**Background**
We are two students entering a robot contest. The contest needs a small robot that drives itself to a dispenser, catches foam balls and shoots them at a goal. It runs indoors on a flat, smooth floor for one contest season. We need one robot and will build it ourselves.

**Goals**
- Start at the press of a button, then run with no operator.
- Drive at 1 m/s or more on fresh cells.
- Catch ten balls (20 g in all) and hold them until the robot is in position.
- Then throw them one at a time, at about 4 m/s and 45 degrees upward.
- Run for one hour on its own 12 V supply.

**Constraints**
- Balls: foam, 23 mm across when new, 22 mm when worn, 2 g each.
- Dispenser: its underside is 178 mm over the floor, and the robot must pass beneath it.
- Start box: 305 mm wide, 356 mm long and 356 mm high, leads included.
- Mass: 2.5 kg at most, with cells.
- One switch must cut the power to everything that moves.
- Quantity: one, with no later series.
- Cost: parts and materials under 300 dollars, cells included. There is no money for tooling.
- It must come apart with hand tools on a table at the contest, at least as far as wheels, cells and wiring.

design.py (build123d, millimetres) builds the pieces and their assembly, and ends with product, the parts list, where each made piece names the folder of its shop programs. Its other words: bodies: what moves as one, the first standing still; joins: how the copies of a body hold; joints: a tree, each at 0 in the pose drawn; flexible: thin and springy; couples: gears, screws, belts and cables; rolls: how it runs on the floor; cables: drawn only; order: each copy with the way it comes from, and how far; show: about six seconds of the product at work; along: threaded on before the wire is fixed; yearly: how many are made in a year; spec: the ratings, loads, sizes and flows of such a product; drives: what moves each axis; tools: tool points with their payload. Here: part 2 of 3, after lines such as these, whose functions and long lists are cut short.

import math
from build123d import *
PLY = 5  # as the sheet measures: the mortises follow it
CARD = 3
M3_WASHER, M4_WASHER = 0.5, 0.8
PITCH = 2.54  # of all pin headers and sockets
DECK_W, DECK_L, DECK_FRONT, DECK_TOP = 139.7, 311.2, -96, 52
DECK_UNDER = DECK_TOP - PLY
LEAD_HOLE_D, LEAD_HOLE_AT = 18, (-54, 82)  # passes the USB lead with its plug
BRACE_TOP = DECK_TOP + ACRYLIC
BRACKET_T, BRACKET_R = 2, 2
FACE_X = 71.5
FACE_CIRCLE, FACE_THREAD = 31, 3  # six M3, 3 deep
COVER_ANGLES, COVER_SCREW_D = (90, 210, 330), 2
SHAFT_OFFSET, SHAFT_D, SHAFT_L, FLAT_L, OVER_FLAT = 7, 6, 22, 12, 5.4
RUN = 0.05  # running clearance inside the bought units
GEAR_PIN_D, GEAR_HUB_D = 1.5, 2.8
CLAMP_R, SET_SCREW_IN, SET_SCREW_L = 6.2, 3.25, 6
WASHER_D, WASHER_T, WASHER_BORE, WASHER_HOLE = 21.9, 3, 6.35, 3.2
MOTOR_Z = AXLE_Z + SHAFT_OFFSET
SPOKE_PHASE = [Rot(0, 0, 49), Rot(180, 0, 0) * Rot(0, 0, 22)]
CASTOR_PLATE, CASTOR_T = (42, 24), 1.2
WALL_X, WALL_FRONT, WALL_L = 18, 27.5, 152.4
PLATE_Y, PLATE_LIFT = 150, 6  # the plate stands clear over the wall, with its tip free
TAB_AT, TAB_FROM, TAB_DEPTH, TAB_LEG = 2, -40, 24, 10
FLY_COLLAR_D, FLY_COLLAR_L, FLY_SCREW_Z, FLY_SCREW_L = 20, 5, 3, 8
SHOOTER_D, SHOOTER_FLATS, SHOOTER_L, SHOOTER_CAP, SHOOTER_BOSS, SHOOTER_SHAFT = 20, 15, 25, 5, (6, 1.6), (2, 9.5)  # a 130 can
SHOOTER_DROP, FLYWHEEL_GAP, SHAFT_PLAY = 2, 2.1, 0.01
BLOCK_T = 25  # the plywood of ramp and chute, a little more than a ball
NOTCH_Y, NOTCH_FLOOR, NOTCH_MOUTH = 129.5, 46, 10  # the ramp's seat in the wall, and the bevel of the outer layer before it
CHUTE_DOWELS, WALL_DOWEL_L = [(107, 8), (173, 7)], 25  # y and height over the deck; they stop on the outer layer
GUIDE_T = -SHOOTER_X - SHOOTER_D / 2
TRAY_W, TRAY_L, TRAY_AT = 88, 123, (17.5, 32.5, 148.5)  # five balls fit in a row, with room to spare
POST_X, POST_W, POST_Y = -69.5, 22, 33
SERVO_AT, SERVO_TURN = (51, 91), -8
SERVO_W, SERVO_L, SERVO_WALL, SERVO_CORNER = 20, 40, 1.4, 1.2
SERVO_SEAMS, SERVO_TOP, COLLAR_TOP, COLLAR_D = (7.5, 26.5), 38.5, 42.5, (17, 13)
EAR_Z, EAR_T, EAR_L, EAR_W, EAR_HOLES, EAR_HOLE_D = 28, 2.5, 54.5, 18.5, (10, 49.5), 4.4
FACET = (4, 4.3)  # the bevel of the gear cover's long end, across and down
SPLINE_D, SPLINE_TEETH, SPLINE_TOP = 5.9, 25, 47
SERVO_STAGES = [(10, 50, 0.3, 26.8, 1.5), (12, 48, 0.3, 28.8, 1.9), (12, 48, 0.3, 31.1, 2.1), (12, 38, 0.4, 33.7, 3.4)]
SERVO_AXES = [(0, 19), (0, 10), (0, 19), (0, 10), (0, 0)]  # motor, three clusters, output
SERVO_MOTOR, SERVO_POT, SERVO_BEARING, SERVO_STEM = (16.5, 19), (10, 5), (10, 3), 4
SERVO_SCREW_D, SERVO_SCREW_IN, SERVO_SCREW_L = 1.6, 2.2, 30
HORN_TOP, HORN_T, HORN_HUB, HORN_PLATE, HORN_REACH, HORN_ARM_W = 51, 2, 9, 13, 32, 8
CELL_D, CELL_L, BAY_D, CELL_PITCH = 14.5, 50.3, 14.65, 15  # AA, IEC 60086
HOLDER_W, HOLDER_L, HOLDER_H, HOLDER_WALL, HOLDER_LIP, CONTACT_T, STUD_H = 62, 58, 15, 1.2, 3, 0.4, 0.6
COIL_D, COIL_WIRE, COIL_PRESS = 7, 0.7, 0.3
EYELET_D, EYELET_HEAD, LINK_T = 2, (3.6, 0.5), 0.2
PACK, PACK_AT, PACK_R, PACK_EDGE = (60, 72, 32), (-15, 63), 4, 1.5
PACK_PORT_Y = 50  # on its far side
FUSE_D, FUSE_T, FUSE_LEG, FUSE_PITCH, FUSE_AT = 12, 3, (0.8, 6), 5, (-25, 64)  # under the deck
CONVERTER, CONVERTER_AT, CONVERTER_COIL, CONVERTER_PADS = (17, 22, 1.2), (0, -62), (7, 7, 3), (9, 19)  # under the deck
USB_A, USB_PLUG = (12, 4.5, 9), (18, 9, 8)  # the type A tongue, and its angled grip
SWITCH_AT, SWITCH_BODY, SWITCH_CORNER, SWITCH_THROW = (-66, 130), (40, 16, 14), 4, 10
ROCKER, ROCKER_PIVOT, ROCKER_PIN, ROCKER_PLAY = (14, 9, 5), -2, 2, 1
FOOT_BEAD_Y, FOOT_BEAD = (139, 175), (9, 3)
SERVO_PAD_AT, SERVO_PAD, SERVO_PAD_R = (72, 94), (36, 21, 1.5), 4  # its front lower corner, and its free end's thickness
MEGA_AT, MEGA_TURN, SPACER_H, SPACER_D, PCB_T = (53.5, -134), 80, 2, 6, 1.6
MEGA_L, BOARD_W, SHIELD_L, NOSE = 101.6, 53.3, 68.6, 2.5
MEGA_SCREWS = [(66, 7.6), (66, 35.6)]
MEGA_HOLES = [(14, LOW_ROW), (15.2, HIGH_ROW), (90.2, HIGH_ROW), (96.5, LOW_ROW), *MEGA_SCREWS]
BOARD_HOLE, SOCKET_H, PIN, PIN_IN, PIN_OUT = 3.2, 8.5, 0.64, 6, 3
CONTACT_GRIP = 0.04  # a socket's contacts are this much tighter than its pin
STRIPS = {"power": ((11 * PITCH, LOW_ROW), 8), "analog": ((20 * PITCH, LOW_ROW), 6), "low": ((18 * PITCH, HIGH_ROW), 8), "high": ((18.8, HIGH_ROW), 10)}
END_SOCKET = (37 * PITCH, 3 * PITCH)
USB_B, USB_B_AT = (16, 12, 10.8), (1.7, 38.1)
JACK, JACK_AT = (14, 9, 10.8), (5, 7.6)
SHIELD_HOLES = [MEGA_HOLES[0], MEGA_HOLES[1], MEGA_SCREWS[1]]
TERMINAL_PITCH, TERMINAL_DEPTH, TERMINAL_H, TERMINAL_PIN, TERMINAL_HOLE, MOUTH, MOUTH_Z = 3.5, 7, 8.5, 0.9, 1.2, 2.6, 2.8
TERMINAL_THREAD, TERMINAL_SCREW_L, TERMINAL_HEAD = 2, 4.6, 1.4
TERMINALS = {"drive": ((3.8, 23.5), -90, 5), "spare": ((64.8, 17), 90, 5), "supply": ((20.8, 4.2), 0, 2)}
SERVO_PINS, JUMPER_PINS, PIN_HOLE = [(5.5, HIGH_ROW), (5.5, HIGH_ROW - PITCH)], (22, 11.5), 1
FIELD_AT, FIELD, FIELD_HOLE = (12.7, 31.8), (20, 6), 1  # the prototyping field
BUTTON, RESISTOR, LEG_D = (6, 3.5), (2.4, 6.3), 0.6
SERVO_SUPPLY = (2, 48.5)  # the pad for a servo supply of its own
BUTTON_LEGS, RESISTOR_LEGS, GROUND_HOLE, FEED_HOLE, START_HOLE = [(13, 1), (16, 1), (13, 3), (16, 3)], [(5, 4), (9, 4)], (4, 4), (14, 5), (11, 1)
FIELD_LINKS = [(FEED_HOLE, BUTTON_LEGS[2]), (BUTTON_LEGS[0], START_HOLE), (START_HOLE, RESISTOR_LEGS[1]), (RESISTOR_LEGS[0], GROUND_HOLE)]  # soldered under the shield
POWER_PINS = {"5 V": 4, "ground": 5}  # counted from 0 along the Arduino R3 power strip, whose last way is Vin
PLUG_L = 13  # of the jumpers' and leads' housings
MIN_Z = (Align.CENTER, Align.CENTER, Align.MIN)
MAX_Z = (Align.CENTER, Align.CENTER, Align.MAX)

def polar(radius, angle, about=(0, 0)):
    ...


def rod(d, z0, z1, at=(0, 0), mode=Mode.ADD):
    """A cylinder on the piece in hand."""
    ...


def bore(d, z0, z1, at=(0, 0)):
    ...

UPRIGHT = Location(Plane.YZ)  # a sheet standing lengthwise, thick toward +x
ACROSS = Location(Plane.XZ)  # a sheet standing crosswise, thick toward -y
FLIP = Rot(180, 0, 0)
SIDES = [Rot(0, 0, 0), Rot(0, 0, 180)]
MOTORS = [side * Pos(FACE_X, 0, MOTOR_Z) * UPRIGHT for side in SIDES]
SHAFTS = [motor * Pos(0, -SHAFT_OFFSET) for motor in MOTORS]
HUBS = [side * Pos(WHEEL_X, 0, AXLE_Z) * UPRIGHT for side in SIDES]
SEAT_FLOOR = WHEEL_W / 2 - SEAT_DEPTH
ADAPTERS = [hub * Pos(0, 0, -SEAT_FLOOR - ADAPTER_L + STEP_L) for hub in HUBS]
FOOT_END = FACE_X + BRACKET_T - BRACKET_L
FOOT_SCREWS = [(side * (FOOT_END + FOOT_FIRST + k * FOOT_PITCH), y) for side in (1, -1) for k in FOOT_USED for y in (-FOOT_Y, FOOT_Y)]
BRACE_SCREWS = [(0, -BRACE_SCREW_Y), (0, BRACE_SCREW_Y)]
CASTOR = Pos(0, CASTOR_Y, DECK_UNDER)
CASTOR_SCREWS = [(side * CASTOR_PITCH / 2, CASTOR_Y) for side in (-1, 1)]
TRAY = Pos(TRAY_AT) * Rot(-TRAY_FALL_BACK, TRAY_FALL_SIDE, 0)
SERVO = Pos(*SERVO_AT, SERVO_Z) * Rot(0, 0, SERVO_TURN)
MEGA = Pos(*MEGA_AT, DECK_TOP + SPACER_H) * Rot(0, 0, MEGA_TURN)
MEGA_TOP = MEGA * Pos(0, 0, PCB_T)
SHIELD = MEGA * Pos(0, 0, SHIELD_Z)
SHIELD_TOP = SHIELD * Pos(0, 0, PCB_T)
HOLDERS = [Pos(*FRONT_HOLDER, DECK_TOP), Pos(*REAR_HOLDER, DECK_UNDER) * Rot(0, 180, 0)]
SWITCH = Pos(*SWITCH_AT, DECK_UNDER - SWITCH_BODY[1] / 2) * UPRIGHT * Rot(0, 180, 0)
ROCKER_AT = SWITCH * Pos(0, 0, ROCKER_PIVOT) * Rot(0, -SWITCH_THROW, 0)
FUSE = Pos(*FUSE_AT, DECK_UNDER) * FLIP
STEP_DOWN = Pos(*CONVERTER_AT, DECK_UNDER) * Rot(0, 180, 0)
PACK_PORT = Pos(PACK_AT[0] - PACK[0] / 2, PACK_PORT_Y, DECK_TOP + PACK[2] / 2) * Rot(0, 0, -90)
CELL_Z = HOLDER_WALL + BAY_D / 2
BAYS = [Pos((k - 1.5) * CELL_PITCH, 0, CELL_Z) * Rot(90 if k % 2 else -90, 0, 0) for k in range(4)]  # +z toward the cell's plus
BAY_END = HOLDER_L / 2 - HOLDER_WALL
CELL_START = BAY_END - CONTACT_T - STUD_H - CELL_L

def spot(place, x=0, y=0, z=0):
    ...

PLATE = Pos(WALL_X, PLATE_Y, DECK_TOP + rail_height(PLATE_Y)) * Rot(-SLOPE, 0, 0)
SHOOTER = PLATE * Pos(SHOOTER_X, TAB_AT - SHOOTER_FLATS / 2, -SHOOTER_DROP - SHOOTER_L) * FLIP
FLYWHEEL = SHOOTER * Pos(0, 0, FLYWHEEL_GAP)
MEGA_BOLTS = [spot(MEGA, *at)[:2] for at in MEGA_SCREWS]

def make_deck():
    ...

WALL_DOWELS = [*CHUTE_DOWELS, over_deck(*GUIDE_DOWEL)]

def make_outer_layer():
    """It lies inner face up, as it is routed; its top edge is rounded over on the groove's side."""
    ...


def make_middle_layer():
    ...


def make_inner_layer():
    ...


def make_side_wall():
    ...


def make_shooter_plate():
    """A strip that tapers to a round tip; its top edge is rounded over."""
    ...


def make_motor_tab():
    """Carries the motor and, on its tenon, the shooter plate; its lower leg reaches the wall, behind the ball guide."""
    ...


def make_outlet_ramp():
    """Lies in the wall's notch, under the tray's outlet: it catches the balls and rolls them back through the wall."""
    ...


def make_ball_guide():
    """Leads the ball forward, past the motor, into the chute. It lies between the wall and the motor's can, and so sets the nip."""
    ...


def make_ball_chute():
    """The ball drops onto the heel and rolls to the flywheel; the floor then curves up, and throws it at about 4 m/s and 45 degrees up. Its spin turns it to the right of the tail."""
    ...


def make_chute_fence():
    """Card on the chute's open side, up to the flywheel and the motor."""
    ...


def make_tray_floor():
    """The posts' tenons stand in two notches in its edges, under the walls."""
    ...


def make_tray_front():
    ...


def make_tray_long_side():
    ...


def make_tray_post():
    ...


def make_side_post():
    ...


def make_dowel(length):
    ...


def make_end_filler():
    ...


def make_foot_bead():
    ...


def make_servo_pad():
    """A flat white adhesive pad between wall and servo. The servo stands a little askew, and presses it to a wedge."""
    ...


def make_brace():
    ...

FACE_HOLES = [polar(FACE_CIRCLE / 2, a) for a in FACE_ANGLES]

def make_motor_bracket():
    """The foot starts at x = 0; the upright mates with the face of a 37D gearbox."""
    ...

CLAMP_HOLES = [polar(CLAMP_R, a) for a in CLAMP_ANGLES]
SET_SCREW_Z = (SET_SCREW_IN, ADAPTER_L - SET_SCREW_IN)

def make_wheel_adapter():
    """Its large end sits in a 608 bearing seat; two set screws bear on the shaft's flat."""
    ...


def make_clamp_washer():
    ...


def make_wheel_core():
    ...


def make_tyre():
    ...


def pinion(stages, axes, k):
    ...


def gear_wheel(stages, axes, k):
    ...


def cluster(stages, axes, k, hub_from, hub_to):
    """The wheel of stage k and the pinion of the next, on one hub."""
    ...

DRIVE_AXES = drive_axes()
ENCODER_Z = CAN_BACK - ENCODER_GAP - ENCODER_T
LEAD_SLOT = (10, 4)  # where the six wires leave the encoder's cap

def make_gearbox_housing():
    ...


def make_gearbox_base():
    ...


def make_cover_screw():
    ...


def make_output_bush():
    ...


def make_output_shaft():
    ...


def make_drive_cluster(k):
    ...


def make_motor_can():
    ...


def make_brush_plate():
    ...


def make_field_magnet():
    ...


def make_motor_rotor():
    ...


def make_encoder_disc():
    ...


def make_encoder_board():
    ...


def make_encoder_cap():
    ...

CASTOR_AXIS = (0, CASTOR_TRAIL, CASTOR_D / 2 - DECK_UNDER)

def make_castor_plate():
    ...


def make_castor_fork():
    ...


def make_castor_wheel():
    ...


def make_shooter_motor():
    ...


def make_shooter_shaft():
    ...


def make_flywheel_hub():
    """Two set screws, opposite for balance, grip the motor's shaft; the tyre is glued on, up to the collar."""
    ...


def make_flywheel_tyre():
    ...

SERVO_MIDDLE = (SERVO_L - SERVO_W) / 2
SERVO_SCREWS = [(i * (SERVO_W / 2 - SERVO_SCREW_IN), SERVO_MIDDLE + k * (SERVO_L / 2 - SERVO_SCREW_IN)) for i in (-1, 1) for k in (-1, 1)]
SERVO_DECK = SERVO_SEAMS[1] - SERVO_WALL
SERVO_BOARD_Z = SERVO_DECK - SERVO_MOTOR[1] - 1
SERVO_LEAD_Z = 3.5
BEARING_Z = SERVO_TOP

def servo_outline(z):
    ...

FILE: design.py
def servo_room(z):
    with BuildSketch(Plane.XY.offset(z)) as room:
        with Locations((0, SERVO_MIDDLE)):
            SlotOverall(SERVO_L - 2 * SERVO_WALL, SERVO_W - 2 * SERVO_WALL, rotation=90)
    return room.sketch


def make_servo_bottom():
    with BuildPart() as bottom:
        extrude(servo_outline(0), amount=SERVO_SEAMS[0])
        chamfer(bottom.edges().group_by(Axis.Z)[0], 0.6)
        extrude(servo_room(SERVO_WALL), amount=SERVO_L, mode=Mode.SUBTRACT)
        with Locations((0, -SERVO_W / 2, SERVO_LEAD_Z)):
            Box(5.5, 5, 2.2, mode=Mode.SUBTRACT)
        for at in SERVO_SCREWS:
            bore(SERVO_SCREW_D, 0, SERVO_L, at)
            bore(1.8 * SERVO_SCREW_D, 0, 2, at)
    return bottom.part


def make_servo_middle():
    with BuildPart() as middle:
        extrude(servo_outline(SERVO_SEAMS[0]), amount=SERVO_SEAMS[1] - SERVO_SEAMS[0])
        extrude(servo_room(0), amount=SERVO_DECK, mode=Mode.SUBTRACT)
        rod(GEAR_PIN_D, SERVO_SEAMS[1], SERVO_TOP - 0.6, SERVO_AXES[1])
        bore(SERVO_STEM + RUN, 0, SERVO_L)
        bore(SERVO_STEM + 1, 0, SERVO_L, SERVO_AXES[0])
        for at in SERVO_SCREWS:
            bore(SERVO_SCREW_D, 0, SERVO_L, at)
    return middle.part


def make_servo_cover():
    half, seam, roof = SERVO_W / 2, SERVO_SEAMS[1], SERVO_STAGES[3][3] - 0.1
    ceiling = sum(SERVO_STAGES[3][3:]) + 2 * RUN
    with BuildPart() as cover:
        extrude(servo_outline(seam), amount=SERVO_TOP - seam)
        chamfer(cover.edges().group_by(Axis.Z)[-1], 0.8)
        with BuildSketch(Plane.XZ.offset(-half)):
            Polygon((half - FACET[0], SERVO_TOP), (half, SERVO_TOP - FACET[1]), (half, SERVO_TOP), align=None)
            mirror(about=Plane.YZ)
        extrude(amount=-SERVO_L, mode=Mode.SUBTRACT)
        with Locations((0, 0, SERVO_TOP)):
            Cone(COLLAR_D[0] / 2, COLLAR_D[1] / 2, COLLAR_TOP - SERVO_TOP, align=MIN_Z)
        with BuildSketch(Plane.XY.offset(EAR_Z)):
            with Locations((0, SERVO_MIDDLE)):
                RectangleRounded(EAR_W, EAR_L, 1.5)
                with GridLocations(*EAR_HOLES, 2, 2):
                    Circle(EAR_HOLE_D / 2, mode=Mode.SUBTRACT)
                    Rectangle(2.4, EAR_L - EAR_HOLES[1] + 0.2, mode=Mode.SUBTRACT)
        extrude(amount=EAR_T)
        with BuildSketch(Plane.YZ):  # a rib on each ear
            with Locations((SERVO_MIDDLE, EAR_Z + EAR_T)):
                Polygon((1 - EAR_L / 2, 0), (EAR_L / 2 - 1, 0), (SERVO_L / 2, 2.5), (-SERVO_L / 2, 2.5), align=None)
        extrude(amount=0.8, both=True)
        extrude(servo_room(0), amount=roof, mode=Mode.SUBTRACT)
        bore(SERVO_W - 2 * SERVO_WALL, roof, ceiling)
        bore(7, roof, ceiling, SERVO_AXES[1])
        bore(GEAR_PIN_D, roof, SERVO_TOP - 0.6, SERVO_AXES[1])
        bore(SERVO_BEARING[0], ceiling, BEARING_Z + SERVO_BEARING[1])
        bore(SPLINE_D + 0.5, ceiling, COLLAR_TOP)
        low = SERVO_STAGES[1][3] - RUN
        rod(GEAR_PIN_D, low, roof, SERVO_AXES[2])
        rod(GEAR_PIN_D + 0.7, low - 0.3, low, SERVO_AXES[2])
        for at in SERVO_SCREWS:
            bore(SERVO_SCREW_D, 0, SERVO_SCREW_L + 2, at)
    return cover.part


def make_servo_screw():
    with BuildPart() as screw:
        rod(1.7 * SERVO_SCREW_D, 0.6, 2)
        rod(SERVO_SCREW_D, 2, SERVO_SCREW_L + 1)
    return screw.part


def make_servo_motor():
    with BuildPart() as motor:
        rod(SERVO_MOTOR[0], SERVO_DECK - SERVO_MOTOR[1], SERVO_DECK)
        rod(SERVO_STEM + 1, SERVO_DECK, SERVO_SEAMS[1])
        bore(GEAR_PIN_D + RUN, SERVO_DECK - SERVO_MOTOR[1] + 1, SERVO_L)
    return motor.part


def make_servo_pinion():
    low, width = SERVO_STAGES[0][3:]
    with BuildPart() as shaft:
        extrude(pinion(SERVO_STAGES, SERVO_AXES, 0), amount=width, dir=(0, 0, 1))
        rod(GEAR_PIN_D, SERVO_DECK - SERVO_MOTOR[1] + 1 + RUN, low)
    return shaft.part


def make_servo_cluster(k):
    ends = [(SERVO_SEAMS[1] + RUN, SERVO_STAGES[2][3] - RUN), (SERVO_STAGES[1][3], SERVO_STAGES[3][3] - 0.1 - RUN), (SERVO_STAGES[2][3], sum(SERVO_STAGES[3][3:]) + RUN)]
    return cluster(SERVO_STAGES, SERVO_AXES, k, *ends[k])


def spline_outline(z):
    with BuildSketch(Plane.XY.offset(z)) as spline:
        Polygon(*[polar(SPLINE_D / 2 - 0.3 * (k % 2), 180 * k / SPLINE_TEETH) for k in range(2 * SPLINE_TEETH)], align=None)
    return spline.sketch


def make_servo_output():
    low, width = SERVO_STAGES[3][3:]
    with BuildPart() as output:
        extrude(gear_wheel(SERVO_STAGES, SERVO_AXES, 3), amount=width, dir=(0, 0, 1))
        rod(SERVO_STEM, SERVO_DECK - 3, low)
        rod(SPLINE_D, low, COLLAR_TOP + 0.5)
        extrude(spline_outline(COLLAR_TOP + 0.5), amount=SPLINE_TOP - COLLAR_TOP - 0.5)
        bore(3, SPLINE_TOP - 6, SPLINE_TOP)  # M3
    return output.part


def make_servo_bearing():
    with BuildPart() as ring:
        rod(SERVO_BEARING[0], BEARING_Z, BEARING_Z + SERVO_BEARING[1])
        Hole((SPLINE_D + RUN) / 2, 2 * SERVO_L)
    return ring.part


def make_servo_pot():
    with BuildPart() as pot:
        with Locations((0, 0, SERVO_DECK)):
            Box(SERVO_POT[0], SERVO_POT[0], SERVO_POT[1], align=MAX_Z)
        bore(SERVO_STEM + RUN, SERVO_DECK - 3 - RUN, SERVO_DECK)
    return pot.part


def make_servo_board():
    with BuildPart() as board:
        with Locations((0, SERVO_MIDDLE + 1, SERVO_BOARD_Z)):
            Box(12, 28, 1, align=MIN_Z)
        with Locations((0, 6, SERVO_BOARD_Z + 1)):
            Box(5, 4, 1.5, align=MIN_Z)  # the bridge
        rod(4, SERVO_BOARD_Z + 1, SERVO_BOARD_Z + 6)  # its capacitor
    return board.part


HORN_SEAT = SPLINE_TOP + 1


def make_servo_horn():
    """Its socket takes the 25-tooth spline; all arms but one are cut off."""
    under = HORN_TOP - HORN_T
    with BuildPart() as horn:
        rod(HORN_HUB, COLLAR_TOP + 0.8, under)
        with Locations((0, 0, under)):
            Box(HORN_PLATE, HORN_PLATE, HORN_T, align=MIN_Z)
        with BuildSketch(Plane.XY.offset(under)):
            with Locations((HORN_REACH / 2, 0)):
                SlotOverall(HORN_REACH, HORN_ARM_W)
        extrude(amount=-HORN_T)
        extrude(Rot(0, 0, SERVO_TURN) * spline_outline(COLLAR_TOP), amount=SPLINE_TOP - COLLAR_TOP, mode=Mode.SUBTRACT)
        bore(BOARD_HOLE, 0, HORN_TOP)
        bore(HORN_HUB - 2, HORN_SEAT, HORN_TOP)
    return horn.part


# ======== cells, holders and USB pack, bought
def make_cell():
    with BuildPart() as cell:
        rod(CELL_D, 0, CELL_L - 1.2)
        fillet(cell.edges().filter_by(GeomType.CIRCLE), 0.5)
        rod(5.1, CELL_L - 1.2, CELL_L)
    return cell.part


def make_cell_holder():
    with BuildPart() as holder:
        with BuildSketch():
            RectangleRounded(HOLDER_W, HOLDER_L, 1.5)
        extrude(amount=HOLDER_H)
        with Locations(*BAYS):
            Cylinder(BAY_D / 2, 2 * BAY_END, mode=Mode.SUBTRACT)
            Cylinder(EYELET_D / 2, HOLDER_L, mode=Mode.SUBTRACT)
        with Locations((0, 0, CELL_Z + HOLDER_LIP)):  # the ribs reach past the cells' middle and hold them, even upside down
            Box(3 * CELL_PITCH + 2 * math.sqrt(BAY_D**2 / 4 - HOLDER_LIP**2), 2 * BAY_END, HOLDER_H, align=MIN_Z, mode=Mode.SUBTRACT)
    return holder.part


def eyelet(end):
    """A contact's disc, riveted through that end wall of the holder."""
    outside = HOLDER_L / 2 + LINK_T
    for d, *span in ((COIL_D + 1, BAY_END - CONTACT_T, BAY_END), (EYELET_D, BAY_END, outside), (EYELET_HEAD[0], outside, outside + EYELET_HEAD[1])):
        rod(d, *sorted(end * z for z in span))


def make_link_strip():
    with BuildPart() as link:
        with BuildSketch():
            SlotCenterToCenter(CELL_PITCH, EYELET_HEAD[0] + 1)
            with GridLocations(CELL_PITCH, 0, 2, 1):
                Circle(EYELET_D / 2, mode=Mode.SUBTRACT)
        extrude(amount=LINK_T)
    return link.part


def make_stud_contact():
    with BuildPart() as contact:
        eyelet(1)
        rod(COIL_D / 2, BAY_END - CONTACT_T - STUD_H, BAY_END - CONTACT_T)
    return contact.part


def make_spring_contact():
    """A conical coil that presses the cell."""
    with BuildPart() as contact:
        with BuildSketch(Plane.XZ):
            tip = CELL_START + COIL_PRESS
            Polygon((COIL_D / 2 - COIL_WIRE, -BAY_END), (COIL_D / 2, -BAY_END), (COIL_D / 3, tip), (COIL_D / 3 - COIL_WIRE, tip), align=None)
        revolve(axis=Axis.Z)
        eyelet(-1)
    return contact.part


def make_fuse():
    """A resettable disc; its legs point to -y."""
    with BuildPart() as fuse:
        Cylinder(FUSE_D / 2, FUSE_T, align=MIN_Z)
        fillet(fuse.edges().filter_by(GeomType.CIRCLE), FUSE_T / 4)
        with BuildSketch(Plane.XZ):
            with Locations(*[(side * FUSE_PITCH / 2, FUSE_T / 2) for side in (-1, 1)]):
                Circle(FUSE_LEG[0] / 2)
        extrude(amount=FUSE_D / 2 + FUSE_LEG[1])
    return fuse.part


def make_converter():
    """A step-down module: its board, coil and chip."""
    with BuildPart() as converter:
        Box(*CONVERTER, align=MIN_Z)
        with Locations((0, -CONVERTER_COIL[1] / 2, CONVERTER[2])):
            Box(*CONVERTER_COIL, align=MIN_Z)
        with Locations((0, CONVERTER_COIL[1] / 2, CONVERTER[2])):
            Box(5, 4, 1.5, align=MIN_Z)
    return converter.part


def make_usb_pack():
    """Its socket takes a USB type A plug."""
    with BuildPart() as pack:
        with BuildSketch():
            RectangleRounded(*PACK[:2], PACK_R)
        extrude(amount=PACK[2])
        fillet(pack.faces().filter_by(Axis.Z).edges(), PACK_EDGE)
        with Locations(((USB_A[2] - PACK[0]) / 2, PACK_PORT_Y - PACK_AT[1], PACK[2] / 2)):
            Box(USB_A[2], USB_A[0], USB_A[1] - CONTACT_GRIP, mode=Mode.SUBTRACT)
    return pack.part


def make_usb_plug():
    with BuildPart() as plug:
        with Locations((0, -USB_PLUG[1] / 2, 0)):
            Box(*USB_PLUG)
        fillet(plug.edges().filter_by(Axis.Y), 2)
        with Locations((0, USB_A[2] / 2, 0)):
            Box(USB_A[0], USB_A[2], USB_A[1])
    return plug.part


# ======== main switch, bought
def make_switch_body():
    """The cord passes in and out at its ends."""
    with BuildPart() as body:
        Box(*SWITCH_BODY, align=MAX_Z)
        fillet(body.edges().filter_by(Axis.Y), SWITCH_CORNER)
        Box(ROCKER[0] + 2 * ROCKER_PLAY, ROCKER[1] + 2 * RUN, ROCKER[2] + ROCKER_PIN, align=MAX_Z, mode=Mode.SUBTRACT)
        with Locations((0, 0, ROCKER_PIVOT)):
            Cylinder((ROCKER_PIN + RUN) / 2, ROCKER[1] + 2 * ROCKER_PIN + 2 * RUN, rotation=(90, 0, 0), mode=Mode.SUBTRACT)
    return body.part


def make_switch_rocker():
    half, high, under = ROCKER[0] / 2, ROCKER[2], -ROCKER_PIN
    with BuildPart() as rocker:
        with BuildSketch(Plane.XZ):
            with BuildLine():
                Polyline((-half, high), (-half, 0), (0, under), (half, 0), (half, high))
                ThreePointArc((half, high), (0, high - ROCKER_PLAY), (-half, high))
            make_face()
        extrude(amount=ROCKER[1] / 2, both=True)
        Cylinder(ROCKER_PIN / 2, ROCKER[1] + 2 * ROCKER_PIN, rotation=(90, 0, 0))
    return rocker.part


# ======== controller and motor shield, bought
def row(first, ways, step=(PITCH, 0)):
    return [(first[0] + k * step[0], first[1] + k * step[1]) for k in range(ways)]


def board_outline(length):
    """The Arduino outline, with its nose at the far end."""
    edge = length - NOSE
    return [(0, 0), (edge, 0), (edge, NOSE), (length, 2 * NOSE), (length, 38), (edge, 38 + NOSE), (edge, BOARD_W - 1.5), (edge - 1.5, BOARD_W), (0, BOARD_W)]


def make_controller_board():
    with BuildPart() as board:
        with BuildSketch():
            Polygon(*board_outline(MEGA_L), align=None)
            with Locations(*MEGA_HOLES):
                Circle(BOARD_HOLE / 2, mode=Mode.SUBTRACT)
        extrude(amount=PCB_T)
    return board.part


def make_socket_strip(ways, rows=1):
    with BuildPart() as strip:
        with Locations((-PITCH / 2, -PITCH / 2, 0)):
            Box(ways * PITCH, rows * PITCH, SOCKET_H, align=Align.MIN)
        holes = [(x, y + k * PITCH, SOCKET_H) for k in range(rows) for x, y in row((0, 0), ways)]
        with Locations(*holes):
            Box(PIN, PIN - CONTACT_GRIP, PIN_IN + 0.5, align=MAX_Z, mode=Mode.SUBTRACT)
            Box(2.4 * PIN, 2.4 * PIN, 1, align=MAX_Z, mode=Mode.SUBTRACT)
    return strip.part


def make_usb_socket():
    """Type B."""
    with BuildPart() as socket:
        Box(*USB_B, align=MIN_Z)
        with BuildSketch(Plane.YZ.offset(-USB_B[0] / 2)):
            with Locations((0, USB_B[2] / 2)):
                Rectangle(8.5, 7.8)
                Rectangle(5.6, 3.2, mode=Mode.SUBTRACT)
        extrude(amount=9, mode=Mode.SUBTRACT)
    return socket.part


def make_power_jack():
    """For a 5.5 x 2.1 barrel plug."""
    with BuildPart() as jack:
        with BuildSketch(Plane.YZ):
            Rectangle(JACK[1], 6.3, align=(Align.CENTER, Align.MIN))
            with Locations((0, 6.3)):
                Circle(JACK[1] / 2 - 0.2)
        extrude(amount=JACK[0] / 2, both=True)
        with Locations((1.7 - JACK[0] / 2, 0, 0)):
            Box(3.4, JACK[1], JACK[2], align=MIN_Z)
        with BuildSketch(Plane.YZ.offset(-JACK[0] / 2)):
            with Locations((0, 6.3)):
                Circle(3.1)
                Circle(1, mode=Mode.SUBTRACT)
        extrude(amount=10, mode=Mode.SUBTRACT)
    return jack.part


def make_block(length, width, height):
    with BuildPart() as block:
        Box(length, width, height, align=MIN_Z)
        chamfer(block.edges().group_by(Axis.Z)[-1], 0.2)
    return block.part


def make_chip(length, width, leads):
    """A small-outline package with that many leads on each long side."""
    with BuildPart() as chip:
        Box(length, width, 1.4, align=MIN_Z)
        chamfer(chip.edges().group_by(Axis.Z)[-1], 0.2)
        with GridLocations(0.65, 0, leads, 1):
            Box(0.3, width + 2, 0.6, align=MIN_Z)
    return chip.part


def make_capacitor(d):
    with BuildPart() as capacitor:
        Box(d + 0.3, d + 0.3, 1, align=MIN_Z)
        rod(d, 1, 5.6)
        fillet(capacitor.edges().sort_by(Axis.Z)[-1], 0.4)
    return capacitor.part


def make_reset_button():
    with BuildPart() as button:
        Box(BUTTON[0], BUTTON[0], 2.5, align=MIN_Z)
        rod(BUTTON[1], 2.5, 3.5)
    return button.part


def make_start_button():
    """Its four legs stand in the shield's field."""
    span = [(b - a) * PITCH for a, b in zip(BUTTON_LEGS[0], BUTTON_LEGS[-1])]
    with BuildPart() as button:
        Box(BUTTON[0], BUTTON[0], BUTTON[1], align=MIN_Z)
        rod(BUTTON[1], BUTTON[1], BUTTON[1] + 1.5)
        with Locations((0, 0, BUTTON[1] / 2)):
            with GridLocations(0, span[1], 1, 2):
                Box(span[0] + LEG_D, LEG_D, LEG_D / 2, align=MIN_Z)
            with GridLocations(*span, 2, 2):
                Box(LEG_D, LEG_D, BUTTON[1] / 2 + PIN_OUT, align=MAX_Z)
    return button.part


def make_resistor():
    span, (d, length) = (RESISTOR_LEGS[1][0] - RESISTOR_LEGS[0][0]) * PITCH, RESISTOR
    with BuildPart() as resistor:
        with Locations((0, 0, d / 2)):
            Cylinder(d / 2, length, rotation=(0, 90, 0))
            fillet(resistor.edges().filter_by(GeomType.CIRCLE), d / 4)
        with BuildLine(Plane.XZ) as wire_path:
            FilletPolyline((-span / 2, -PIN_OUT), (-span / 2, d / 2), (span / 2, d / 2), (span / 2, -PIN_OUT), radius=LEG_D)
        with BuildSketch(Plane.XY.offset(-PIN_OUT)):
            with Locations((-span / 2, 0)):
                Circle(LEG_D / 2)
        sweep(path=wire_path.line)
    return resistor.part


def field_hole(column, line):
    return (FIELD_AT[0] + column * PITCH, FIELD_AT[1] + line * PITCH)


def on_field(legs):
    """The place of a part whose legs stand in those holes."""
    return SHIELD_TOP * Pos(*field_hole(*[(a + b) / 2 for a, b in zip(legs[0], legs[-1])]))


def terminal_pins(name):
    at, turn, ways = TERMINALS[name]
    return [polar((k - (ways - 1) / 2) * TERMINAL_PITCH, turn, at) for k in range(ways)]


def terminal_place(name):
    at, turn, _ = TERMINALS[name]
    return SHIELD_TOP * Pos(*at) * Rot(0, 0, turn)


HEADER_HOLES = [at for first, ways in STRIPS.values() for at in row(first, ways)] + [at for first in SERVO_PINS for at in row(first, 3)] + row(JUMPER_PINS, 2, (0, PITCH)) + [SERVO_SUPPLY]
FIELD_HOLES = [field_hole(i, k) for i in range(FIELD[0]) for k in range(FIELD[1])]
FIELD_HOLES += [(x, y + math.copysign(PITCH, BOARD_W / 2 - y)) for first, ways in STRIPS.values() for x, y in row(first, ways)]  # a spare hole beside each pin


def make_motor_shield():
    """Plugs into the Arduino R3 sockets."""
    with BuildPart() as shield:
        with BuildSketch():
            Polygon(*board_outline(SHIELD_L), align=None)
            for holes, d in ((SHIELD_HOLES, BOARD_HOLE), (HEADER_HOLES, PIN_HOLE), (FIELD_HOLES, FIELD_HOLE), ([at for name in TERMINALS for at in terminal_pins(name)], TERMINAL_HOLE)):
                with Locations(*holes):
                    Circle(d / 2, mode=Mode.SUBTRACT)
        extrude(amount=PCB_T)
    return shield.part


def make_pin_header(ways):
    """The bar stands on z = 0; the short ends go down through the board."""
    with BuildPart() as header:
        with Locations((-PITCH / 2, -PITCH / 2, 0)):
            Box(ways * PITCH, PITCH, PITCH, align=Align.MIN)
        with Locations(*[(x, y, -PIN_OUT) for x, y in row((0, 0), ways)]):
            Box(PIN, PIN, PIN_OUT + PITCH + PIN_IN, align=MIN_Z)
    return header.part


def terminal_row(ways):
    return row((-(ways - 1) * TERMINAL_PITCH / 2, 0), ways, (TERMINAL_PITCH, 0))


def make_terminal_block(ways):
    half = TERMINAL_DEPTH / 2
    with BuildPart() as block:
        with BuildSketch(Plane.YZ):
            Polygon((-half, 0), (half, 0), (half, 6), (2.2, TERMINAL_H), (-2.2, TERMINAL_H), (-half, 5), align=None)
        extrude(amount=ways * TERMINAL_PITCH / 2, both=True)
        for x, y in terminal_row(ways):
            rod(TERMINAL_PIN, -PIN_OUT, 0, (x, y))
            bore(MOUTH + 0.2, TERMINAL_H - 3, TERMINAL_H, (x, y))
            bore(TERMINAL_THREAD, MOUTH_Z, TERMINAL_H, (x, y))
            with Locations((x, -half, MOUTH_Z)):
                Box(MOUTH, 3, MOUTH, mode=Mode.SUBTRACT)
            with Locations((x, -half, MOUTH_Z - PIN / 2)):
                Box(TERMINAL_THREAD, 2 * PIN_IN - 1, MOUTH / 2, align=MIN_Z, mode=Mode.SUBTRACT)
    return block.part


def make_terminal_screw():
    """Its tip is at z = 0, and presses the wire or pin on the terminal's floor."""
    with BuildPart() as screw:
        rod(TERMINAL_THREAD, 0, TERMINAL_SCREW_L - TERMINAL_HEAD)
        rod(MOUTH, TERMINAL_SCREW_L - TERMINAL_HEAD, TERMINAL_SCREW_L)
        with Locations((0, 0, TERMINAL_SCREW_L)):
            Box(MOUTH + 1, 0.5, 1.2, rotation=(0, 0, 30), mode=Mode.SUBTRACT)
    return screw.part


def make_plug(ways, length=PLUG_L):
    """A crimp housing that slides over header pins at z = 0; the wires come in at its top."""
    with BuildPart() as plug:
        with Locations((-PITCH / 2, -PITCH / 2 + 0.02, 0)):
            Box(ways * PITCH, PITCH - 0.04, length, align=Align.MIN)
        with Locations(*row((0, 0), ways)):
            Box(PIN, PIN - CONTACT_GRIP, PIN_IN + 0.3, align=MIN_Z, mode=Mode.SUBTRACT)
        with Locations(*[(x, PITCH / 2, length / 2) for x, _ in row((0, 0), ways)]):
            Box(1.4, 0.8, 2, mode=Mode.SUBTRACT)  # the windows of the contacts' catches
    return plug.part


def make_jumper_pin():
    """The male end of a jumper wire; its pin points to -z."""
    with BuildPart() as pin:
        Box(PITCH - 0.04, PITCH - 0.04, PLUG_L, align=MIN_Z)
        Box(PIN, PIN, PIN_IN - 1, align=MAX_Z)
    return pin.part


def make_sleeve(d, length, bore_d):
    with BuildPart() as sleeve:
        Cylinder(d / 2, length)
        chamfer(sleeve.edges().filter_by(GeomType.CIRCLE), (d - bore_d) / 3)
        Hole(bore_d / 2)
    return sleeve.part


# ======== screws, nuts and washers
def make_pan_screw(d, length):
    head_d, head_h = {3: (5.6, 2.4), 4: (8, 3.1)}[d]
    with BuildPart() as screw:
        rod(head_d, 0, head_h)
        fillet(screw.edges().sort_by(Axis.Z)[-1], head_h / 2)
        rod(d, -length, 0)
        with Locations((0, 0, head_h)):
            for turn in (0, 90):
                Box(d, d / 4, head_h, rotation=(0, 0, turn), mode=Mode.SUBTRACT)
    return screw.part


def make_set_screw(d, length):
    with BuildPart() as screw:
        rod(d, -length, 0)
        chamfer(screw.edges().sort_by(Axis.Z)[0], d / 8)
        with BuildSketch():
            RegularPolygon(d / 4, 6, major_radius=False)
        extrude(amount=-2, mode=Mode.SUBTRACT)
    return screw.part


def make_lock_nut(d):
    flats, height, collar_d, overall = {3: (5.5, 2.4, 5.2, 4), 4: (7, 3.2, 6.6, 5)}[d]
    with BuildPart() as nut:
        with BuildSketch():
            RegularPolygon(flats / 2, 6, major_radius=False)
        extrude(amount=height)
        rod(collar_d, height, overall)
        fillet(nut.edges().sort_by(Axis.Z)[-1], 0.5)
        Hole(d / 2)
    return nut.part


def make_ring(outside, inside, height):
    with BuildPart() as ring:
        rod(outside, 0, height)
        Hole(inside / 2)
    return ring.part


# ======== wiring: it loops loose over the deck
WIRE_D, JUMPER_D, THIN_D, USB_D = 1.6, 1.7, 1.4, 3
INSULATION = {"white": "#f4f4f0", "yellow": "#f2cd1d", "blue": "#2f6fd6", "green": "#1f8a5a", "black": "#18181a", "red": "#e0323c", "orange": "#ff7a45", "purple": "#6a45b8"}
LEAD_COLOURS = ["white", "yellow", "blue", "green", "black", "red"]
SLEEVE, SPLICE = (6.5, 20, 5.2), (3, 14, 1.6)  # outside, length and bore
BARREL, BARREL_SEAM, BARREL_PIN = (9, 34), 3, (5.5, 9.5)
BULLET, BULLET_SEAM, BULLET_PIN = (4, 16), 1, (2, 5)  # single-pole plugs in the leads under the deck
TAPE, TAPE_FLAG = (10, 30, 2 * THIN_D), (9, 24, 0.8)  # wound tight on two wires


def aimed(origin, toward, across=(1, 0, 0)):
    z = Vector(toward).normalized()
    return Location(Plane(origin, x_dir=Vector(across) - z * z.dot(Vector(across)), z_dir=z))


LEAD_SOCKETS = [aimed((25, -11, 144), (-5, 12, 5), (3, 7, -12)), aimed((10, -89, 138), (-2, 13, -4), (1, -6, -14))]
LEAD_SLEEVES = [aimed((3, 5, 117), (-1, 9, 4)), aimed((-28, -23, 116), (2, -9, 11))]
SPLICE_AT = aimed((-26, 26, 138), (2, 3, 0))
TAPE_AT = aimed((-16, -68, 141), (5, 12, 0), (0, 0, 1))
BARREL_AT = aimed((-16, -108, 81), (4, 3, 17))
# between fuse and switch, switch and front cells, rear cells and converter, front cells and converter, converter and shield, converter and barrel socket
BULLETS = [aimed((-41.5, 127, 39), (0, 1, 0)), aimed((-55, 5, 36), (6, -70, 0)), aimed((9, 38, 37.5), (-20, -50, -1)),
           aimed((-3, -86, 36), (1, 10, -2)), aimed((5, -89, 37), (0, -1, 0)), aimed((-11, -88, 38), (-2, -10, 0))]


def mouth(name, k, out=0):
    """The place of a terminal's k-th mouth, +z pointing out of it."""
    return terminal_place(name) * Pos((k - (TERMINALS[name][2] - 1) / 2) * TERMINAL_PITCH, -TERMINAL_DEPTH / 2 - out, MOUTH_Z) * Rot(90, 0, 0)


START_PIN = MEGA_TOP * Pos(END_SOCKET[0], END_SOCKET[1] + 9 * PITCH, SOCKET_H)  # pin 36
JUMPER_ENDS = [*[LEAD_SOCKETS[0] * Pos(k * PITCH) * FLIP for k in (4, 5)], mouth("drive", 3), mouth("drive", 4), START_PIN]


def make_tape_wrap():
    """Masking tape round the joints of the shooter's wires, with its loose end."""
    with BuildPart() as tape:
        with BuildSketch(Plane.XZ):
            Polygon((0, -TAPE[1] / 2), (TAPE[0] / 3, -TAPE[1] / 2), (TAPE[0] / 2, 0), (TAPE[0] / 2, TAPE[1] / 3), (TAPE[0] / 3, TAPE[1] / 2), (0, TAPE[1] / 2), align=None)
        revolve(axis=Axis.Z)
        with BuildSketch(Plane.XZ):
            Polygon((0, -3), (9, 0), (7, 10), (0, 14), align=None)
            Polygon((0, -TAPE[1] / 2), (0, -4), (-8, -12), (-TAPE_FLAG[1] + 4, -15), (-13, -TAPE_FLAG[1] + 2), align=None)
        extrude(amount=TAPE_FLAG[2] / 2, both=True)
        Hole(TAPE[2] / 2)
    return tape.part


def make_barrel_socket():
    with BuildPart() as socket:
        rod(BARREL[0], -BARREL[1] / 2, BARREL_SEAM)
        chamfer(socket.edges().sort_by(Axis.Z)[0], 2)
        bore(BARREL_PIN[0] - CONTACT_GRIP, BARREL_SEAM - BARREL_PIN[1] - 0.5, BARREL_SEAM)
        chamfer(socket.edges().group_by(Axis.Z)[-1], 0.3)
    return socket.part


def make_barrel_plug():
    """Pulled out, it leaves the flywheel still while the robot drives."""
    with BuildPart() as plug:
        rod(BARREL[0], BARREL_SEAM, BARREL[1] / 2)
        chamfer(plug.edges().sort_by(Axis.Z)[-1], 2)
        rod(BARREL_PIN[0], BARREL_SEAM - BARREL_PIN[1], BARREL_SEAM)
        chamfer(plug.edges().sort_by(Axis.Z)[0], 0.3)
    return plug.part


def make_bullet_socket():
    with BuildPart() as socket:
        rod(BULLET[0], -BULLET[1] / 2, BULLET_SEAM)
        chamfer(socket.edges().sort_by(Axis.Z)[0], 0.5)
        bore(BULLET_PIN[0] - CONTACT_GRIP, BULLET_SEAM - BULLET_PIN[1] - 0.5, BULLET_SEAM)
    return socket.part


def make_bullet_plug():
    """Pulled out by hand, it parts a lead of the cells or the converter."""
    with BuildPart() as plug:
        rod(BULLET[0], BULLET_SEAM, BULLET[1] / 2)
        chamfer(plug.edges().sort_by(Axis.Z)[-1], 0.5)
        rod(BULLET_PIN[0], BULLET_SEAM - BULLET_PIN[1], BULLET_SEAM)
    return plug.part


def wire(d, colour, *points):
    """A wire through the points, heading at each from the one before to the one after."""
    p = [Vector(q) for q in points]
    heading = lambda k: ((p[k] - p[max(k - 1, 0)]).normalized() if k else Vector()) + ((p[k + 1] - p[k]).normalized() if k + 1 < len(p) else Vector())
    return {"d": d, "finish": f"{INSULATION[colour]} plastic", "through": [["chassis", [round(v, 2) for v in q], [round(v, 3) for v in heading(k).normalized()]] for k, q in enumerate(p)]}


def abreast(at, across, count=6):
    return [Vector(at) + Vector(across).normalized() * WIRE_D * (k - (count - 1) / 2) for k in range(count)]


def bunched(place, z):
    return [spot(place, *polar(WIRE_D + 0.05, a), z) for a in (0, 60, 300, 120, 240, 180)]


def plugged(place, z, count=6):
    return [spot(place, k * PITCH, 0, z) for k in range(count)]


def lead(colours, *stations):
    return [wire(WIRE_D, colour, *points) for colour, points in zip(colours, zip(*stations))]


def into(place, start=0, run=5):
    """The last two points of a wire that comes straight down the place's z."""
    return spot(place, z=start + run), spot(place, z=start)


def out_of(place, start=0, run=5):
    return into(place, start, run)[::-1]


def pad(at):
    return SHIELD_TOP * Pos(*at)

def power_pad(name):
    """The spare hole beside that pin of the power strip."""
    (x, y), _ = STRIPS["power"]
    return pad((x + POWER_PINS[name] * PITCH, y + PITCH))


def holder_tag(k, side):
    """The eyelet of a holder's plus (side 1) or minus (side -1), +z pointing away from the holder."""
    return HOLDERS[k] * Pos(side * 1.5 * CELL_PITCH, -HOLDER_L / 2 - LINK_T - EYELET_HEAD[1], CELL_Z) * Rot(90, 0, 0)


def fuse_leg(side):
    """The tip of a leg of the fuse, +z pointing on along it."""
    return FUSE * Pos(side * FUSE_PITCH / 2, -FUSE_D / 2 - FUSE_LEG[1], FUSE_T / 2) * Rot(90, 0, 0)


def switch_end(side):
    """Where the cord leaves the main switch: 1 toward the front, -1 toward the tail."""
    return SWITCH * Pos(side * SWITCH_BODY[0] / 2, 0, -SWITCH_BODY[2] / 2) * Rot(0, side * 90, 0)


def converter_pad(pole, end, hole=0):
    """Plus (pole -1) or minus (1) of the converter's input (end 1) or output (-1); each pad has two holes."""
    return STEP_DOWN * Pos(pole * (CONVERTER_PADS[0] / 2 + hole * PITCH), end * CONVERTER_PADS[1] / 2, CONVERTER[2])


def barrel_end(side, end):
    return BARREL_AT * Pos(side * 0.8, 0, end * BARREL[1] / 2) * Rot(0 if end > 0 else 180, 0, 0)


def bullet_end(k, end):
    """Where a wire enters the k-th bullet socket (end -1) or its plug (1), +z pointing out of it."""
    return BULLETS[k] * Pos(0, 0, end * BULLET[1] / 2) * Rot(0 if end > 0 else 180, 0, 0)


def parted(k, colour, before, after):
    """A thin lead in two lengths, which meet at the k-th bullet plug."""
    return [wire(THIN_D, colour, *before, *into(bullet_end(k, -1), 0, 3)), wire(THIN_D, colour, *out_of(bullet_end(k, 1), 0, 3), *after)]


def shooter_tag(side):
    return spot(SHOOTER, 4 * side, SHOOTER_FLATS / 2, -SHOOTER_L - 2)


def wiring():
    cap_x = FACE_X + ENCODER_Z - LEAD_SLOT[0] / 2
    servo_plug = SHIELD_TOP * Pos(*SERVO_PINS[0], PITCH)
    servo_exit = SERVO * Pos(0, -SERVO_W / 2, SERVO_LEAD_Z)
    return [
        # left motor
        *lead(LEAD_COLOURS, abreast((cap_x, -15, MOTOR_Z), (1, 0, 0)), abreast((cap_x + 1, -19, MOTOR_Z), (1, 0, 0)), abreast((11, -25, 88), (1, 0, 0)), abreast((7, -17, 104), (1, 0, 0)),
              bunched(LEAD_SLEEVES[0], -11), bunched(LEAD_SLEEVES[0], 11), abreast((6, 27, 131), (1, 0, 0)), abreast((12, 25, 144), (-2, -2, -1)), abreast((17, 15, 148), (0, 1, -6)), plugged(LEAD_SOCKETS[0], PLUG_L + 3), plugged(LEAD_SOCKETS[0], PLUG_L)),
        wire(JUMPER_D, "white", *out_of(JUMPER_ENDS[0], PLUG_L), (41, -31, 134), (48, -51, 138), (57, -84, 140), (59, -108, 135), (55, -127, 122), (47, -142, 107), (38, -154, 88), (33, -158, 77), *into(JUMPER_ENDS[2], PLUG_L, 2)),
        wire(JUMPER_D, "orange", *out_of(JUMPER_ENDS[1], PLUG_L), (49, -33, 114), (61, -51, 106), (69, -71, 103), (73, -92, 101), (71, -109, 96), (64, -128, 91), (55, -144, 86), (46, -155, 78), (39, -157, 73), *into(JUMPER_ENDS[3], PLUG_L, 2)),
        # right motor
        *lead(LEAD_COLOURS, abreast((-cap_x, -15, MOTOR_Z), (1, 0, 0)), abreast((-cap_x, -19, MOTOR_Z - 1), (1, 0, 0)), abreast((-14, -29, 73), (1, -1, 0)), abreast((-25, -29, 75), (0, -1, -1)), abreast((-30, -21, 94), (1, -1, 0)),
              bunched(LEAD_SLEEVES[1], -11), bunched(LEAD_SLEEVES[1], 11), abreast((-12, -38, 131), (-1, -1, -1)), abreast((0, -48, 128), (0, 0, -1)), abreast((5, -60, 126), (0, 0, -1)), plugged(LEAD_SOCKETS[1], PLUG_L + 4), plugged(LEAD_SOCKETS[1], PLUG_L)),
        wire(THIN_D, "blue", *out_of(LEAD_SOCKETS[1] * Pos(4 * PITCH) * FLIP), (19, -108, 132), (24, -122, 129), (29, -134, 116), (30, -143, 95), (27, -148, 78), *into(mouth("drive", 1), -3, 6)),
        wire(THIN_D, "purple", *out_of(LEAD_SOCKETS[1] * Pos(5 * PITCH) * FLIP), (21, -114, 120), (27, -125, 110), (27, -136, 92), (23, -146, 78), *into(mouth("drive", 0), -3, 5)),
        # servo
        *lead(["black", "red", "white"], abreast(spot(SERVO, 0, -1, SERVO_BOARD_Z - WIRE_D / 2), (1, 0, 0), 3), abreast(spot(servo_exit, y=2), (1, 0, 0), 3), abreast(spot(servo_exit, y=-5), (1, 0, 0), 3),
              *[abreast(at, across, 3) for at, across in [((48, 63, 97), (1, 0, 0)), ((54, 30, 98), (1, 0, 0)), ((62, 0, 102), (1, 0, 0)), ((70, -25, 111), (1, 0, 0)), ((77, -50, 113), (1, 0, 0)), ((86, -69, 112), (1, 0, 0)),
                                                          ((89, -84, 115), (1, -1, 1)), ((82, -94, 122), (1, 0, 2)), ((70, -100, 128), (0, 1, 2)), ((49, -104, 129), (0, 1, 1)), ((24, -107, 122), (0, 2, 1)), ((10, -116, 104), (0, 1, 0))]],
              plugged(servo_plug, PLUG_L + 5, 3), plugged(servo_plug, PLUG_L, 3)),
        # start button
        wire(THIN_D, "black", *out_of(START_PIN, PLUG_L, 3), (42, -33, 91), (52, -34, 97), (65, -44, 99), (75, -61, 95), (74, -77, 89), (67, -90, 86), (55, -97, 86), (40, -95, 84), (28, -89, 78), *into(pad(field_hole(*START_HOLE)), 0, 4)),
        wire(THIN_D, "black", *out_of(pad(field_hole(*GROUND_HOLE)), 0, 6), (13, -96, 86), (13, -87, 92), (22, -80, 91), (38, -84, 87), (51, -90, 81), *into(power_pad("ground"), 0, 6)),
        wire(THIN_D, "black", *out_of(pad(field_hole(*FEED_HOLE)), 0, 6), (22, -80, 81), (35, -86, 83), (51, -94, 80), *into(power_pad("5 V"), 0, 6)),
        *[wire(LEG_D, "black", *[spot(SHIELD, *field_hole(*at), -LEG_D / 2) for at in ends]) for ends in FIELD_LINKS],
        # cells: the two holders lie in series, through the fuse and the main switch
        wire(THIN_D, "red", *out_of(holder_tag(1, 1), 0, 2), *into(fuse_leg(1), 0, 2)),
        *parted(0, "red", [*out_of(fuse_leg(-1), 0, 3), (-35, 92, 42)], [(-43, 152, 39), (-51, 161, 39), *into(switch_end(-1), 0, 4)]),
        *parted(1, "red", [*out_of(switch_end(1), 0, 4), (-64, 85, 38), (-58, 40, 36)], [(-52, -30, 36), (-55, -92, 40), (-57.5, -105, 49.5), *into(holder_tag(0, -1), 0, 2)]),
        # plus and minus go to the converter's input, and on from there to the shield's supply terminal
        *parted(3, "red", [*out_of(holder_tag(0, 1) * Pos(WIRE_D / 2), 0, 2), (-9, -104, 53), (-6, -102, 43)], [(3, -59, 34), *into(converter_pad(-1, 1), 0, 5)]),
        *parted(2, "black", [*out_of(holder_tag(1, -1), 0, 3), (18, 60, 38)], [(-2, 10, 37), (-4, -44, 35), *into(converter_pad(1, 1), 0, 5)]),
        wire(THIN_D, "orange", *out_of(converter_pad(-1, 1, 1), 0, 5), (14, -49, 35), (40, -36, 37), (60, -36, 38), (71, -42, 42), (74, -48, 57), (72, -54, 72), (67, -64, 80), (66, -78, 87), (67, -92, 90), (69, -106, 86), (71, -116, 75), *into(mouth("supply", 0), -3, 8)),
        wire(THIN_D, "black", *out_of(converter_pad(1, 1, 1), 0, 5), (-6, -60, 34), (10, -78, 31), (40, -86, 36), (55, -95, 41), (64, -106, 52), (65, -112, 65), *into(mouth("supply", 1), -3, 6)),
        # the converter's 6 V goes to the shield's pad for a servo supply
        *parted(4, "red", out_of(converter_pad(-1, -1), 0, 4), [(-3, -118, 43), (-3, -123, 53), (1.5, -123.5, 59.5), *into(SHIELD * Pos(*SERVO_SUPPLY) * FLIP, 0, 1)]),
        # shooter: from the same cells through the barrel plug and the taped joints to the motor
        wire(THIN_D, "red", *out_of(holder_tag(0, 1) * Pos(-WIRE_D / 2), 0, 4), (-16, -108, 59), (-23, -117, 57), (-24, -123, 52), (-18, -121, 47), (-19, -114, 53), *into(barrel_end(1, -1), 0, 3)),
        *parted(5, "black", out_of(converter_pad(1, -1), 0, 4), [(-20, -105, 42), (-30, -109, 46), (-30, -116, 51), (-22, -114, 53), *into(barrel_end(-1, -1), 0, 3)]),
        wire(THIN_D, "red", *out_of(barrel_end(1, 1), 0, 3), (-19, -103, 107), (-27, -97, 117), (-26, -90, 132), *[spot(TAPE_AT, -THIN_D / 2, 0, z) for z in (-17, 0, 17)],
             (-3, -41, 143), (-3, -29, 147), (-10, -18, 147), (-24, -12, 143), (-41, -14, 140), (-47, -20, 135), (-41, -14, 129), (-26, 2, 130), (-17, 4, 128), (-21, -5, 127), (-40, -19, 127), (-50, -21, 123), (-46, -14, 118), (-28, -5, 120), (-25, 3, 123), (-43, 2, 124),
             (-60, -4, 125), (-68, -6, 117), (-69, -2, 106), (-66, 7, 105), (-62, 17, 120), (-70, 29, 137), (-73, 40, 143), (-62, 52, 144), (-50, 62, 137), (-52, 73, 117), (-50, 90, 102), (-32, 116, 106), (-24, 131, 114), shooter_tag(-1)),
        wire(THIN_D, "black", *out_of(barrel_end(-1, 1), 0, 3), (-16, -101, 117), (-21, -94, 130), (-24, -88, 139), spot(TAPE_AT, THIN_D / 2, 0, -17), spot(TAPE_AT, THIN_D / 2, 0, -10)),
        wire(THIN_D, "purple", spot(TAPE_AT, THIN_D / 2, 0, -10), spot(TAPE_AT, THIN_D / 2, 0, 0), spot(TAPE_AT, THIN_D / 2, 0, 16), (-16, -44, 140), (-29, -35, 145), (-34, -22, 150), (-42, 3, 142), *[spot(SPLICE_AT, z=z) for z in (-10, -7, 7, 10)], (-22, 50, 134), (-35, 70, 127), (-26, 105, 122), (-17, 128, 121), (-13, 137, 118), shooter_tag(1)),
        wire(USB_D, "black", *out_of(PACK_PORT * Pos(-USB_PLUG[0] / 2, -USB_PLUG[1] / 2) * Rot(0, -90, 0)), (-52, 76, 63), (*LEAD_HOLE_AT, 51), (-52, 78, 39), (-42, 62, 33), (-14, 10, 30), (14, -45, 28), (20, -85, 28), (18, -111, 33), (17, -121, 45), spot(MEGA, 6, USB_B_AT[1])),
    ]


if __name__ == "__main__":
    header = {ways: make_pin_header(ways) for ways in (2, 3, 6, 7, 8, 10)}
    socket = {ways: make_socket_strip(ways) for ways in (8, 10)}
    strip = {name: SHIELD * Pos(*first) * FLIP for name, (first, _) in STRIPS.items()}
    bays = [holder * bay for holder in HOLDERS for bay in BAYS]
    face_seats = [motor * Pos(*at, BRACKET_T) for motor in MOTORS for at in FACE_HOLES]
    copies = lambda piece, places: [place * piece for place in places]
    assembly = Compound(children=[
        Pos(0, 0, DECK_UNDER) * make_deck(),  # Deck-1
        Pos(0, 0, DECK_TOP) * make_brace(),  # Brace-1
        *copies(make_motor_bracket(), [side * Pos(FOOT_END, 0, BRACE_TOP) for side in SIDES]),  # Motor bracket
        *copies(make_pan_screw(3, 18), [Pos(*at, DECK_UNDER - M3_WASHER) * FLIP for at in FOOT_SCREWS]),  # Foot screw
        *copies(make_pan_screw(3, 16), [Pos(*at, BRACE_TOP) for at in BRACE_SCREWS]),  # Brace screw
        *copies(make_pan_screw(3, 14), [MEGA_TOP * Pos(*at) for at in MEGA_SCREWS]),  # Board screw
        *copies(make_ring(7, 3.2, M3_WASHER), [Pos(*at, DECK_UNDER) * FLIP for at in FOOT_SCREWS + BRACE_SCREWS + MEGA_BOLTS] + face_seats),  # Washer M3
        *copies(make_lock_nut(3), [Pos(*at, BRACE_TOP + BRACKET_T) for at in FOOT_SCREWS] + [Pos(*at, DECK_UNDER - M3_WASHER) * FLIP for at in BRACE_SCREWS + MEGA_BOLTS]),  # Nut M3
        *copies(make_pan_screw(3, 5), [seat * Pos(0, 0, M3_WASHER) for seat in face_seats]),  # Face screw

        *copies(make_gearbox_housing(), MOTORS),  # Gearbox housing
        *copies(make_gearbox_base(), MOTORS),  # Gearbox base
        *copies(make_cover_screw(), [motor * Pos(*polar(FACE_CIRCLE / 2, a)) for motor in MOTORS for a in COVER_ANGLES]),  # Cover screw
        *copies(make_output_bush(), SHAFTS),  # Output bush
        *copies(make_output_shaft(), SHAFTS),  # Output shaft
        *copies(make_drive_cluster(0), [motor * Pos(*DRIVE_AXES[1]) for motor in MOTORS]),  # First cluster
        *copies(make_drive_cluster(1), [motor * Pos(*DRIVE_AXES[2]) for motor in MOTORS]),  # Second cluster
        *copies(make_drive_cluster(2), [motor * Pos(*DRIVE_AXES[3]) for motor in MOTORS]),  # Third cluster
        *copies(make_motor_can(), MOTORS),  # Motor can
        *copies(make_field_magnet(), [motor * Rot(0, 0, a) for motor in MOTORS for a in (20, 200)]),  # Field magnet
        *copies(make_brush_plate(), MOTORS),  # Brush plate
        *copies(make_motor_rotor(), MOTORS),  # Motor rotor
        *copies(make_encoder_disc(), MOTORS),  # Encoder disc
        *copies(make_encoder_board(), MOTORS),  # Encoder board
        *copies(make_encoder_cap(), MOTORS),  # Encoder cap

        *copies(make_wheel_adapter(), ADAPTERS),  # Wheel adapter
        *copies(make_set_screw(4, SET_SCREW_L), [place * Pos(0, OVER_FLAT - SHAFT_D / 2 + SET_SCREW_L, z) * Rot(-90, 0, 0) for place in ADAPTERS for z in SET_SCREW_Z]),  # Set screw
        *copies(make_wheel_core(), [hub * turn for hub, turn in zip(HUBS, SPOKE_PHASE)]),  # Wheel core
        *copies(make_tyre(), HUBS),  # Tyre
        *copies(make_clamp_washer(), [hub * Pos(0, 0, SEAT_FLOOR) for hub in HUBS]),  # Clamp washer
        *copies(make_pan_screw(3, 20), [hub * Pos(*at, SEAT_FLOOR + WASHER_T) for hub in HUBS for at in CLAMP_HOLES]),  # Clamp screw

        CASTOR * make_castor_plate(),  # Castor plate-1
        CASTOR * make_castor_fork(),  # Castor fork-1
        CASTOR * Pos(CASTOR_AXIS) * UPRIGHT * make_castor_wheel(),  # Castor wheel-1
        *copies(make_pan_screw(4, 14), [Pos(*at, DECK_UNDER - CASTOR_T) * FLIP for at in CASTOR_SCREWS]),  # Castor screw
        *copies(make_ring(9, 4.3, M4_WASHER), [Pos(*at, DECK_TOP) for at in CASTOR_SCREWS]),  # Washer M4
        *copies(make_lock_nut(4), [Pos(*at, DECK_TOP + M4_WASHER) for at in CASTOR_SCREWS]),  # Nut M4

        Pos(WALL_X, 0, DECK_TOP) * UPRIGHT * make_inner_layer(),  # Inner layer-1
        *copies(make_middle_layer(), [Pos(WALL_X + k * PLY, 0, DECK_TOP) * UPRIGHT for k in (1, 2)]),  # Middle layer
        Pos(WALL_X + 4 * PLY, 0, DECK_TOP) * UPRIGHT * Rot(0, 180, 0) * make_outer_layer(),  # Outer layer-1
        *copies(make_dowel(WALL_DOWEL_L), [Pos(WALL_X + 3 * PLY - WALL_DOWEL_L, y, DECK_TOP + z) * UPRIGHT for y, z in WALL_DOWELS]),  # Wall dowel
        Pos(0, WALL_FRONT, DECK_TOP) * ACROSS * make_end_filler(),  # End filler-1
        Pos(WALL_X + 4 * PLY, FOOT_BEAD_Y[0], DECK_TOP) * make_foot_bead(),  # Foot bead-1
        Pos(WALL_X + 4 * PLY, *SERVO_PAD_AT) * make_servo_pad(),  # Servo pad-1
        Pos(-DECK_W / 2, 0, DECK_TOP) * UPRIGHT * make_side_wall(),  # Side wall-1
        SWITCH * make_switch_body(),  # Main switch-1
        ROCKER_AT * make_switch_rocker(),  # Switch rocker-1
        PLATE * Pos(0, 0, PLATE_LIFT) * make_shooter_plate(),  # Shooter plate-1
        PLATE * Pos(0, TAB_AT + PLY, PLATE_LIFT) * ACROSS * make_motor_tab(),  # Motor tab-1
        PLATE * Pos(-GUIDE_T) * UPRIGHT * make_ball_guide(),  # Ball guide-1
        Pos(WALL_X - BLOCK_T, 0, DECK_TOP) * UPRIGHT * make_ball_chute(),  # Ball chute-1
        Pos(WALL_X - BLOCK_T - CARD, 0, DECK_TOP) * UPRIGHT * make_chute_fence(),  # Chute fence-1
        Pos(WALL_X, NOTCH_Y + BLOCK_T, DECK_TOP + NOTCH_FLOOR) * ACROSS * make_outlet_ramp(),  # Outlet ramp-1
        SHOOTER * make_shooter_motor(),  # Shooter motor-1
        SHOOTER * make_shooter_shaft(),  # Shooter shaft-1
        FLYWHEEL * make_flywheel_hub(),  # Flywheel hub-1
        FLYWHEEL * Pos(0, 0, FLY_COLLAR_L) * make_flywheel_tyre(),  # Flywheel tyre-1
        *copies(make_set_screw(3, FLY_SCREW_L), [FLYWHEEL * side * Pos(0, (SHOOTER_SHAFT[0] - SHAFT_PLAY) / 2 + FLY_SCREW_L, FLY_SCREW_Z) * Rot(-90, 0, 0) for side in SIDES]),  # Flywheel screw

        Pos(0, POST_Y + CARD, DECK_TOP) * ACROSS * make_tray_post(),  # Tray post-1
        Pos(WALL_X - CARD, 0, DECK_TOP) * UPRIGHT * make_side_post(),  # Side post-1
        TRAY * Pos(-TRAY_W, 0) * make_tray_floor(),  # Tray floor-1
        TRAY * Pos(-TRAY_W, CARD, CARD) * ACROSS * make_tray_front(),  # Tray front-1
        TRAY * Pos(-TRAY_W, CARD, CARD) * UPRIGHT * make_tray_long_side(),  # Tray long side-1
